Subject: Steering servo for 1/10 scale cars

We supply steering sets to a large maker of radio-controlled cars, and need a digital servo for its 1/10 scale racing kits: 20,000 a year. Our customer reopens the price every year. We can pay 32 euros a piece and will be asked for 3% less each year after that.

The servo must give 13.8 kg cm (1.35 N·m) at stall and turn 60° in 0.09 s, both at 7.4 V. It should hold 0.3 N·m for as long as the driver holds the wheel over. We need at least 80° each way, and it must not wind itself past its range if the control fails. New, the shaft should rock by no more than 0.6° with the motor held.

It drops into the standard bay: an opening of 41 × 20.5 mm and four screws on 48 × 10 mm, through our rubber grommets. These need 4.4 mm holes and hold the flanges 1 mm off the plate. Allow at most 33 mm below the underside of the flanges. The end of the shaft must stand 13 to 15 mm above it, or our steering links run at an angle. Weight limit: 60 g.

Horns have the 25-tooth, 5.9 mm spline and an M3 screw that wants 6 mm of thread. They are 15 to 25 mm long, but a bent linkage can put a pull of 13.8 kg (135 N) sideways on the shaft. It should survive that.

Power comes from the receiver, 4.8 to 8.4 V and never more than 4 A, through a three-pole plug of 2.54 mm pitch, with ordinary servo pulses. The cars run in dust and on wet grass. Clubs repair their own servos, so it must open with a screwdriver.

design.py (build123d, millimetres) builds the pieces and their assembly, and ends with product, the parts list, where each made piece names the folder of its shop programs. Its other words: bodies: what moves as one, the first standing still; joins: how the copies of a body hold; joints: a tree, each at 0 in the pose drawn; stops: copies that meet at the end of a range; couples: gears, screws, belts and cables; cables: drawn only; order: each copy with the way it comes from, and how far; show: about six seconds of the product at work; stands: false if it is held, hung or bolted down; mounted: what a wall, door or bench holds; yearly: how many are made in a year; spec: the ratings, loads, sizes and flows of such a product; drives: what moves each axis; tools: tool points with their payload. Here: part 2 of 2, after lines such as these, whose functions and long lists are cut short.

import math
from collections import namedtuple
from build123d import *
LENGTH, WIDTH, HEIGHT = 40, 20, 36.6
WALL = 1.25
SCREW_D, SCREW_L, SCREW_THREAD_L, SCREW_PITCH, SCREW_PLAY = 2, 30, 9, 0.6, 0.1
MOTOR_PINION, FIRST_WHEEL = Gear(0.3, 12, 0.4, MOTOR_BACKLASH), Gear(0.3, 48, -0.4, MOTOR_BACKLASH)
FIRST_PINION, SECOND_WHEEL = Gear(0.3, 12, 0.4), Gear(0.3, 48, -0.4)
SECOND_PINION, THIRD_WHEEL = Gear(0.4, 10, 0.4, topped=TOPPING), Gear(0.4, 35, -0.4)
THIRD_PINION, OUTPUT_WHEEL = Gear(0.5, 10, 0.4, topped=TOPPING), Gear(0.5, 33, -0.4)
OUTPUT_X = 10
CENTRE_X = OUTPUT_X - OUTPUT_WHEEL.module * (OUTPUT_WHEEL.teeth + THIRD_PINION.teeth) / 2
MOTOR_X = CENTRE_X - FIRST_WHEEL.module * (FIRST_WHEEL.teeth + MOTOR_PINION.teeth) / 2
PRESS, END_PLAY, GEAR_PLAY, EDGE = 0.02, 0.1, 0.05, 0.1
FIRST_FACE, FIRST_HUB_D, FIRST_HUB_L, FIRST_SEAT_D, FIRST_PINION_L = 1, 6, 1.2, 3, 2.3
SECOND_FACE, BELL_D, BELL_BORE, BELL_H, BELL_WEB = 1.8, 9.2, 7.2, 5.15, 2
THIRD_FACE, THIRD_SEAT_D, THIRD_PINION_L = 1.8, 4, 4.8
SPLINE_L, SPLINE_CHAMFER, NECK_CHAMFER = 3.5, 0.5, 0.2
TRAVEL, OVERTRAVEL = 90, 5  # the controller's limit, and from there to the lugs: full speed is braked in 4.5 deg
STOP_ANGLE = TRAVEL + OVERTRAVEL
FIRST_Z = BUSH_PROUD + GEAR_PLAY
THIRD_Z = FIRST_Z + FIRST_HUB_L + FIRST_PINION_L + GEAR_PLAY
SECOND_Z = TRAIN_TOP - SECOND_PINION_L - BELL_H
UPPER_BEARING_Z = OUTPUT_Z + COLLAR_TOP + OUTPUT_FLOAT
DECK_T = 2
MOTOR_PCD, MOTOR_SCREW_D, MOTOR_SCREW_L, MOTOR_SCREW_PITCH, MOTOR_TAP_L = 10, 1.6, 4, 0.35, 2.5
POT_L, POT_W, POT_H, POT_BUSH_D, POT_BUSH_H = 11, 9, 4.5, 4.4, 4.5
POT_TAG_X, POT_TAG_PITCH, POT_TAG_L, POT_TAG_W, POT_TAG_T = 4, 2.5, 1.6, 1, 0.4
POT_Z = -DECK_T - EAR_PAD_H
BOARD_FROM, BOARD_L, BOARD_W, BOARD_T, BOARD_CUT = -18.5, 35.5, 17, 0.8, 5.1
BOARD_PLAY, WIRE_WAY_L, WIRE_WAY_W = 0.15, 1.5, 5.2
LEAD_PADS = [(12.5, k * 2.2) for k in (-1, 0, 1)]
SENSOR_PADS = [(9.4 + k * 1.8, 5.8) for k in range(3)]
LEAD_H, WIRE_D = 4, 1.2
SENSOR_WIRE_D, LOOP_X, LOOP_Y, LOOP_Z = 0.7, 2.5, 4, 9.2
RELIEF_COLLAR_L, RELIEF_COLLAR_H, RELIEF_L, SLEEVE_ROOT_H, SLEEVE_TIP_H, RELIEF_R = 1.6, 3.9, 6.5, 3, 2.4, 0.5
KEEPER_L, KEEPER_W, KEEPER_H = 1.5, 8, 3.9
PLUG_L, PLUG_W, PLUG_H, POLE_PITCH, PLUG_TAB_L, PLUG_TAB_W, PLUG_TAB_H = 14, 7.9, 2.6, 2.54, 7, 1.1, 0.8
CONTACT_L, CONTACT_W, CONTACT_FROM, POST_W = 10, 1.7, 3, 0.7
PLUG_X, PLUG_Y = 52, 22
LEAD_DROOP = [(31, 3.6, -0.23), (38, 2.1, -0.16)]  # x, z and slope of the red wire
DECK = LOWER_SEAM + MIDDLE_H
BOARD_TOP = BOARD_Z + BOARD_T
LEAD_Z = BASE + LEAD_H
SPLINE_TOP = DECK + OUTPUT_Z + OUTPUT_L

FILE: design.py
def lead_wire(k, colour):
    """From its pad through the strain relief to its contact; k is -1, 0 or 1 across the ribbon."""
    pad_x, pad_y = LEAD_PADS[k + 1]
    wall, across, radius = LENGTH / 2, k * WIRE_D, WIRE_D / 2
    aside, under = (0.7 * across, 0.7 * WIRE_D) if k < 0 else (across, 0)
    return {"d": WIRE_D, "finish": colour, "through": [
        ["case", [pad_x, pad_y, BOARD_TOP + radius], [1, 0, 0]],
        ["case", [BOARD_FROM + BOARD_L - WIRE_WAY_L - radius, (pad_y + across) / 2, BOARD_TOP + radius], [1, -k / 4, 0]],
        ["case", [wall - WALL - KEEPER_L, across, LEAD_Z], [1, 0, 0]],
        ["case", [wall + RELIEF_L, across, LEAD_Z], [1, 0, 0]],
        *[["case", [x, aside, z - under], [1, 0, slope]] for x, z, slope in LEAD_DROOP],
        ["case", [PLUG_X - across, PLUG_Y - PLUG_W, WIRE_D - EDGE], [0, 1, 0]],
        ["case", [PLUG_X - k * POLE_PITCH, PLUG_Y, PLUG_H / 2], [0, 1, 0]],
        ["case", [PLUG_X - k * POLE_PITCH, PLUG_Y + CONTACT_FROM, PLUG_H / 2], [0, 1, 0]]]}


def sensor_wire(k, colour):
    """From a tag of the potentiometer to its pad, in a loop that lets the board out of the case."""
    pad_x, pad_y = SENSOR_PADS[k + 1]
    z = LOOP_Z + k * (SENSOR_WIRE_D + EDGE)
    return {"d": SENSOR_WIRE_D, "finish": colour, "through": [
        ["case", [OUTPUT_X + POT_TAG_X, k * POT_TAG_PITCH, DECK + POT_Z - POT_H - POT_TAG_L], [0, 0, -1]],
        ["case", [OUTPUT_X - POT_TAG_X / 2, -LOOP_Y, z], [-1, 0, 0]],
        ["case", [LOOP_X, 0, z], [0, 1, 0]],
        ["case", [OUTPUT_X - POT_TAG_X, pad_y, z], [1, 0, 0]],
        ["case", [pad_x, pad_y, BOARD_TOP], [0, 0, -1]]]}


def axle(name, x, z):
    return {"name": name, "type": "hinge", "on": "case", "moves": name, "at": [x, 0, DECK + z], "axis": [0, 0, 1]}


def mesh(follows, drive, pinion_gear, wheel_gear, between):
    return {"follows": follows, "drive": drive, "ratio": -wheel_gear.teeth / pinion_gear.teeth, "between": between}


def made(folder, material, finish):
    return {"folder": folder, "material": material, "finish": finish}


def from_above(*copies, travel=20):
    return {"put": list(copies), "from": [0, 0, 1], "travel": travel}


def from_below(*copies, travel=32):
    return {"put": list(copies), "from": [0, 0, -1], "travel": travel}


def group(name, first, *steps):
    return {"group": name, "steps": [{"put": first}, *steps]}


CASE_PLASTIC, GEAR_STEEL, PIN_STEEL, BRASS = "PBT-GF30", "case-hardening steel 16MnCr5", "bearing steel 100Cr6", "brass C360"
MOTOR = "coreless DC motor 17 x 18 with a knurled 2 shaft, 7.4 V, 21200 rpm, 11.5 mN m and 3.5 A at stall"
SENSOR = "servo potentiometer 5 kohm linear, 220 deg, D shaft"
BEARING = "ball bearing MR106ZZ 6 x 10 x 3"
PLUG = "servo plug, Futaba J, 3 poles at 2.54, 3 A lasting and 5 A briefly"
STALL_TORQUE, SPEED, MOTOR_TORQUE = 1.35, 60 / 0.09, 11.5

product = {
    "name": "Digital steering servo for RC cars",
    "yearly": 20000,
    "pieces": {
        "Top case": made("top_case", CASE_PLASTIC, "#202022 plastic"),
        "Middle case": made("middle_case", CASE_PLASTIC, "#141415 plastic"),
        "Bottom cover": made("bottom_cover", CASE_PLASTIC, "#202022 plastic"),
        "Strain relief": made("strain_relief", "TPE", "black rubber"),
        "Output gear": made("output_gear", "aluminium 7075-T6", "aluminium"),
        "Third pinion": made("third_pinion", GEAR_STEEL, "steel"),
        "Third wheel": made("third_wheel", GEAR_STEEL, "steel"),
        "Second pinion": made("second_pinion", GEAR_STEEL, "steel"),
        "Second wheel": made("second_wheel", BRASS, "brass"),
        "First pinion": made("first_pinion", "alloy steel 42CrMo4", "steel"),
        "First wheel": made("first_wheel", BRASS, "brass"),
        "Motor pinion": made("motor_pinion", BRASS, "brass"),
        "Centre pin": made("centre_pin", PIN_STEEL, "steel"),
        "Outer pin": made("outer_pin", PIN_STEEL, "steel"),
        "Deck bush": made("deck_bush", BRASS, "brass"),
        "Pin bush": made("pin_bush", BRASS, "brass"),
        "Coupler": made("coupler", "acetal (POM)", "white plastic"),
        "Control board": made("control_board", "FR4", "green plastic"),
        "Insulating pad": made("insulating_pad", "foam", "dark grey foam"),
        "Case screw": {"bought": "thread-forming screw for plastics 2 x 30, pan head, cross recess", "material": "steel", "finish": "blackened steel", "grams": 0.8,
                       "threads": [{"male": True, "d": SCREW_D, "pitch": -SCREW_PITCH, "from": [0, 0, SCREW_THREAD_L - SCREW_L], "to": [0, 0, -SCREW_L]}]},
        "Motor screw": {"bought": "ISO7045 M1.6x4"},
        "Potentiometer screw": {"bought": "TAPPING 1.7x5"},
        "Seam ring": {"bought": "O-ring 30 x 0.7 silicone, 40 Shore A", "material": "silicone", "finish": "black rubber", "grams": 0.04},
        "Shaft ring": {"bought": "ORING 6x1"},
        "Bearing inner ring": {"bought": BEARING, "material": "bearing steel 100Cr6", "finish": "steel", "grams": 0.25},
        "Bearing outer ring": {"bought": BEARING, "material": "bearing steel 100Cr6", "finish": "steel", "grams": 0.45},
        "Motor stator": {"bought": MOTOR, "material": "steel", "finish": "zinc steel", "grams": 16,
                         "threads": [{"male": False, "d": MOTOR_SCREW_D, "pitch": MOTOR_SCREW_PITCH, "from": [0, y, 0], "to": [0, y, -MOTOR_TAP_L]} for y in (-MOTOR_PCD / 2, MOTOR_PCD / 2)]},
        "Motor rotor": {"bought": MOTOR, "material": "steel", "finish": "copper", "grams": 2.8},
        "Potentiometer body": {"bought": SENSOR, "material": "PBT-GF30", "finish": "dark blue plastic", "grams": 1},
        "Potentiometer shaft": {"bought": SENSOR, "material": "steel", "finish": "steel", "grams": 0.6},
        "Plug housing": {"bought": PLUG, "material": "PA6", "finish": "black plastic", "grams": 0.25},
        "Plug contact": {"bought": PLUG, "material": "phosphor bronze", "finish": "gold", "grams": 0.08},
    },
    "bodies": {
        "case": ["Middle case-1"],
        "output": ["Output gear-1", "Coupler-1", "Potentiometer shaft-1", "Bearing outer ring-1", "Bearing inner ring-2"],
        "third gear": ["Third pinion-1", "Third wheel-1"],
        "second gear": ["Second pinion-1", "Second wheel-1"],
        "first gear": ["First pinion-1", "First wheel-1"],
        "rotor": ["Motor rotor-1", "Motor pinion-1"],
    },
    "joins": [
        ["Motor pinion-1", "Motor rotor-1", "press"],
        ["First pinion-1", "First wheel-1", "press"],
        ["Second pinion-1", "Second wheel-1", "press"],
        ["Third pinion-1", "Third wheel-1", "press"],
        ["Bearing inner ring-1", "Middle case-1", "press"],
        ["Bearing outer ring-2", "Top case-1", "press"],
        ["Deck bush-1", "Middle case-1", "press"],
        ["Pin bush-1", "Top case-1", "press"],
        ["Pin bush-2", "Top case-1", "press"],
        ["Centre pin-1", "Deck bush-1", "press"],
        ["Outer pin-1", "Middle case-1", "press"],
        ["Motor screw-1", "Motor stator-1", "glue"],  # thread locker
        ["Motor screw-2", "Motor stator-1", "glue"],  # thread locker
        ["Control board-1", "Motor stator-1", "solder"],
        ["Insulating pad-1", "Bottom cover-1", "glue"],
    ],
    "joints": [
        {**axle("output", OUTPUT_X, UPPER_BEARING_Z), "range": [-TRAVEL, TRAVEL]},
        axle("third gear", CENTRE_X, THIRD_Z + THIRD_PINION_L),
        axle("second gear", MOTOR_X, SECOND_Z + BELL_H),
        axle("first gear", CENTRE_X, FIRST_Z + FIRST_HUB_L),
        axle("rotor", MOTOR_X, -DECK_T),
    ],
    "stops": [{"joint": "output", "at": end, "between": ["Output gear-1", "Top case-1"]} for end in (-STOP_ANGLE, STOP_ANGLE)],
    "couples": [
        mesh("third gear", "output", THIRD_PINION, OUTPUT_WHEEL, ["Third pinion-1", "Output gear-1"]),
        mesh("second gear", "third gear", SECOND_PINION, THIRD_WHEEL, ["Second pinion-1", "Third wheel-1"]),
        mesh("first gear", "second gear", FIRST_PINION, SECOND_WHEEL, ["First pinion-1", "Second wheel-1"]),
        mesh("rotor", "first gear", MOTOR_PINION, FIRST_WHEEL, ["Motor pinion-1", "First wheel-1"]),
    ],
    # 11.5 mN m x 185 x 0.64 = 1.35 N m at stall with worn grease (fresh, 0.7 and more); 21200 rpm, less 3% for the train's drag, / 185 = 667 deg/s.
    # A quarter of stall takes 0.9 A and 1.7 W, and can be held for good.
    "drives": [{"joint": "output", "by": ["Motor stator-1", "Motor rotor-1"], "rated": 0.35, "peak": STALL_TORQUE, "speed": round(SPEED), "brake": False}],
    "tools": [{"on": "Output gear-1", "at": [OUTPUT_X + 10, 0, SPLINE_TOP], "payload_kg": 13.8}],
    # Rails:  VBAT, 7.4 V (4.8 to 8.4) and 3.5 A at stall, from the receiver by the red and black wires (0.33 mm2) to J1;
    #         +3V3, 15 mA, from regulator U2, for controller U1 and the potentiometer.
    # Motor:  bridge Q1 to Q4 (20 V, over 20 A each); its two terminals are soldered into the board at M1.
    #         U1 pulses the lower transistors at 25 kHz, and pauses 0.2 ms when it reverses; C7 and C8 keep the idle upper one off.
    #         U1 reads its current on shunt R8, holds it to 3.5 A, and folds back to 0.9 A after 2 s of stall (48 K in the winding).
    # Sensor: potentiometer RV1, by three wires to +3V3, the controller's analogue input and ground; a reading beyond the lugs shuts the bridge off.
    # Signal: pulses or S.BUS by the white wire, through R1 to U1; D1, behind R1, clamps it at 3.3 V.
    # A servo has no brake, fan or stop button: cutting the supply stops it.
    "cables": [
        lead_wire(-1, "black plastic"), lead_wire(0, "#d0201c plastic"), lead_wire(1, "white plastic"),
        sensor_wire(-1, "#d0201c plastic"), sensor_wire(0, "yellow plastic"), sensor_wire(1, "black plastic"),
    ],
    "order": [
        {"put": ["Middle case-1"]},
        from_above("Deck bush-1"),
        group("motor", ["Motor stator-1", "Motor rotor-1"], from_above("Motor pinion-1")),
        from_below("@motor"),
        from_above("Motor screw-1", "Motor screw-2"),
        from_below("Potentiometer body-1", "Potentiometer shaft-1"),
        from_below("Potentiometer screw-1", "Potentiometer screw-2"),
        from_below("Strain relief-1"),
        from_below("Control board-1"),
        # The plug comes crimped to its lead, which is threaded through the strain relief and soldered beforehand
        {"put": ["Plug housing-1", "Plug contact-1", "Plug contact-2", "Plug contact-3"], "from": [0, 1, 0], "travel": 20},
        # Pins, bores, thrust faces, teeth, the coupler's ribs and the shaft ring get lithium grease with PTFE as they go in: NLGI 2, 0.2 g in all, friction under 0.12.
        group("first gear", ["First wheel-1"], from_above("First pinion-1")),
        {"put": ["@first gear"], "path": [[0.25, 0, 0], [0, 0, 15]]},
        from_above("Centre pin-1", "Outer pin-1"),
        from_above("Bearing inner ring-1", "Bearing outer ring-1"),  # pressed by its inner ring
        from_above("Coupler-1"),  # in plain view, on the flat; its long side then shows where the stop tab goes
        from_above("Output gear-1"),  # slides on, and turns freely until it drops over the coupler
        group("second gear", ["Second wheel-1"], from_above("Second pinion-1")),
        from_above("@second gear"),
        group("third gear", ["Third wheel-1"], from_below("Third pinion-1")),
        from_above("@third gear"),
        from_above("Seam ring-1", travel=25),
        group("top case", ["Top case-1"], from_below("Pin bush-1", "Pin bush-2"), from_below("Shaft ring-1"),
              from_below("Bearing inner ring-2", "Bearing outer ring-2")),  # pressed by its outer ring
        from_above("@top case", travel=25),
        group("bottom cover", ["Bottom cover-1"], from_above("Insulating pad-1"), from_above("Seam ring-2")),
        from_below("@bottom cover"),
        from_below("Case screw-1", "Case screw-2", "Case screw-3", "Case screw-4", travel=35),
    ],
    "show": [
        {"move": {"output": 60}, "seconds": 1},
        {"move": {"output": -60}, "seconds": 1.5},
        {"move": {"output": 20}, "seconds": 0.8},
        {"move": {"output": -20}, "seconds": 0.6},
        {"move": {"output": 85}, "seconds": 1.2},
        {"move": {"output": 0}, "seconds": 1},
    ],
    "stands": False,
    "mounted": ["Top case-1"],  # by four screws through the flanges
    "spec": {
        "size": [None, None, SPLINE_TOP], "grams": 54, "volts": 7.4,
        "work": [{"drive": "rotor", "by": "motor", "out": "output", "travel": 2 * TRAVEL, "newtons": 1000 * STALL_TORQUE, "rated": MOTOR_TORQUE}],
        "mates": [["Output gear-1", "M3"]],
        "loads": [{"joint": "output", "newton_metres": STALL_TORQUE},
                  {"on": "Output gear-1", "newtons": 135, "way": [0, 1, 0], "at": [OUTPUT_X, 0, SPLINE_TOP - SPLINE_L / 2]}],
    },
}
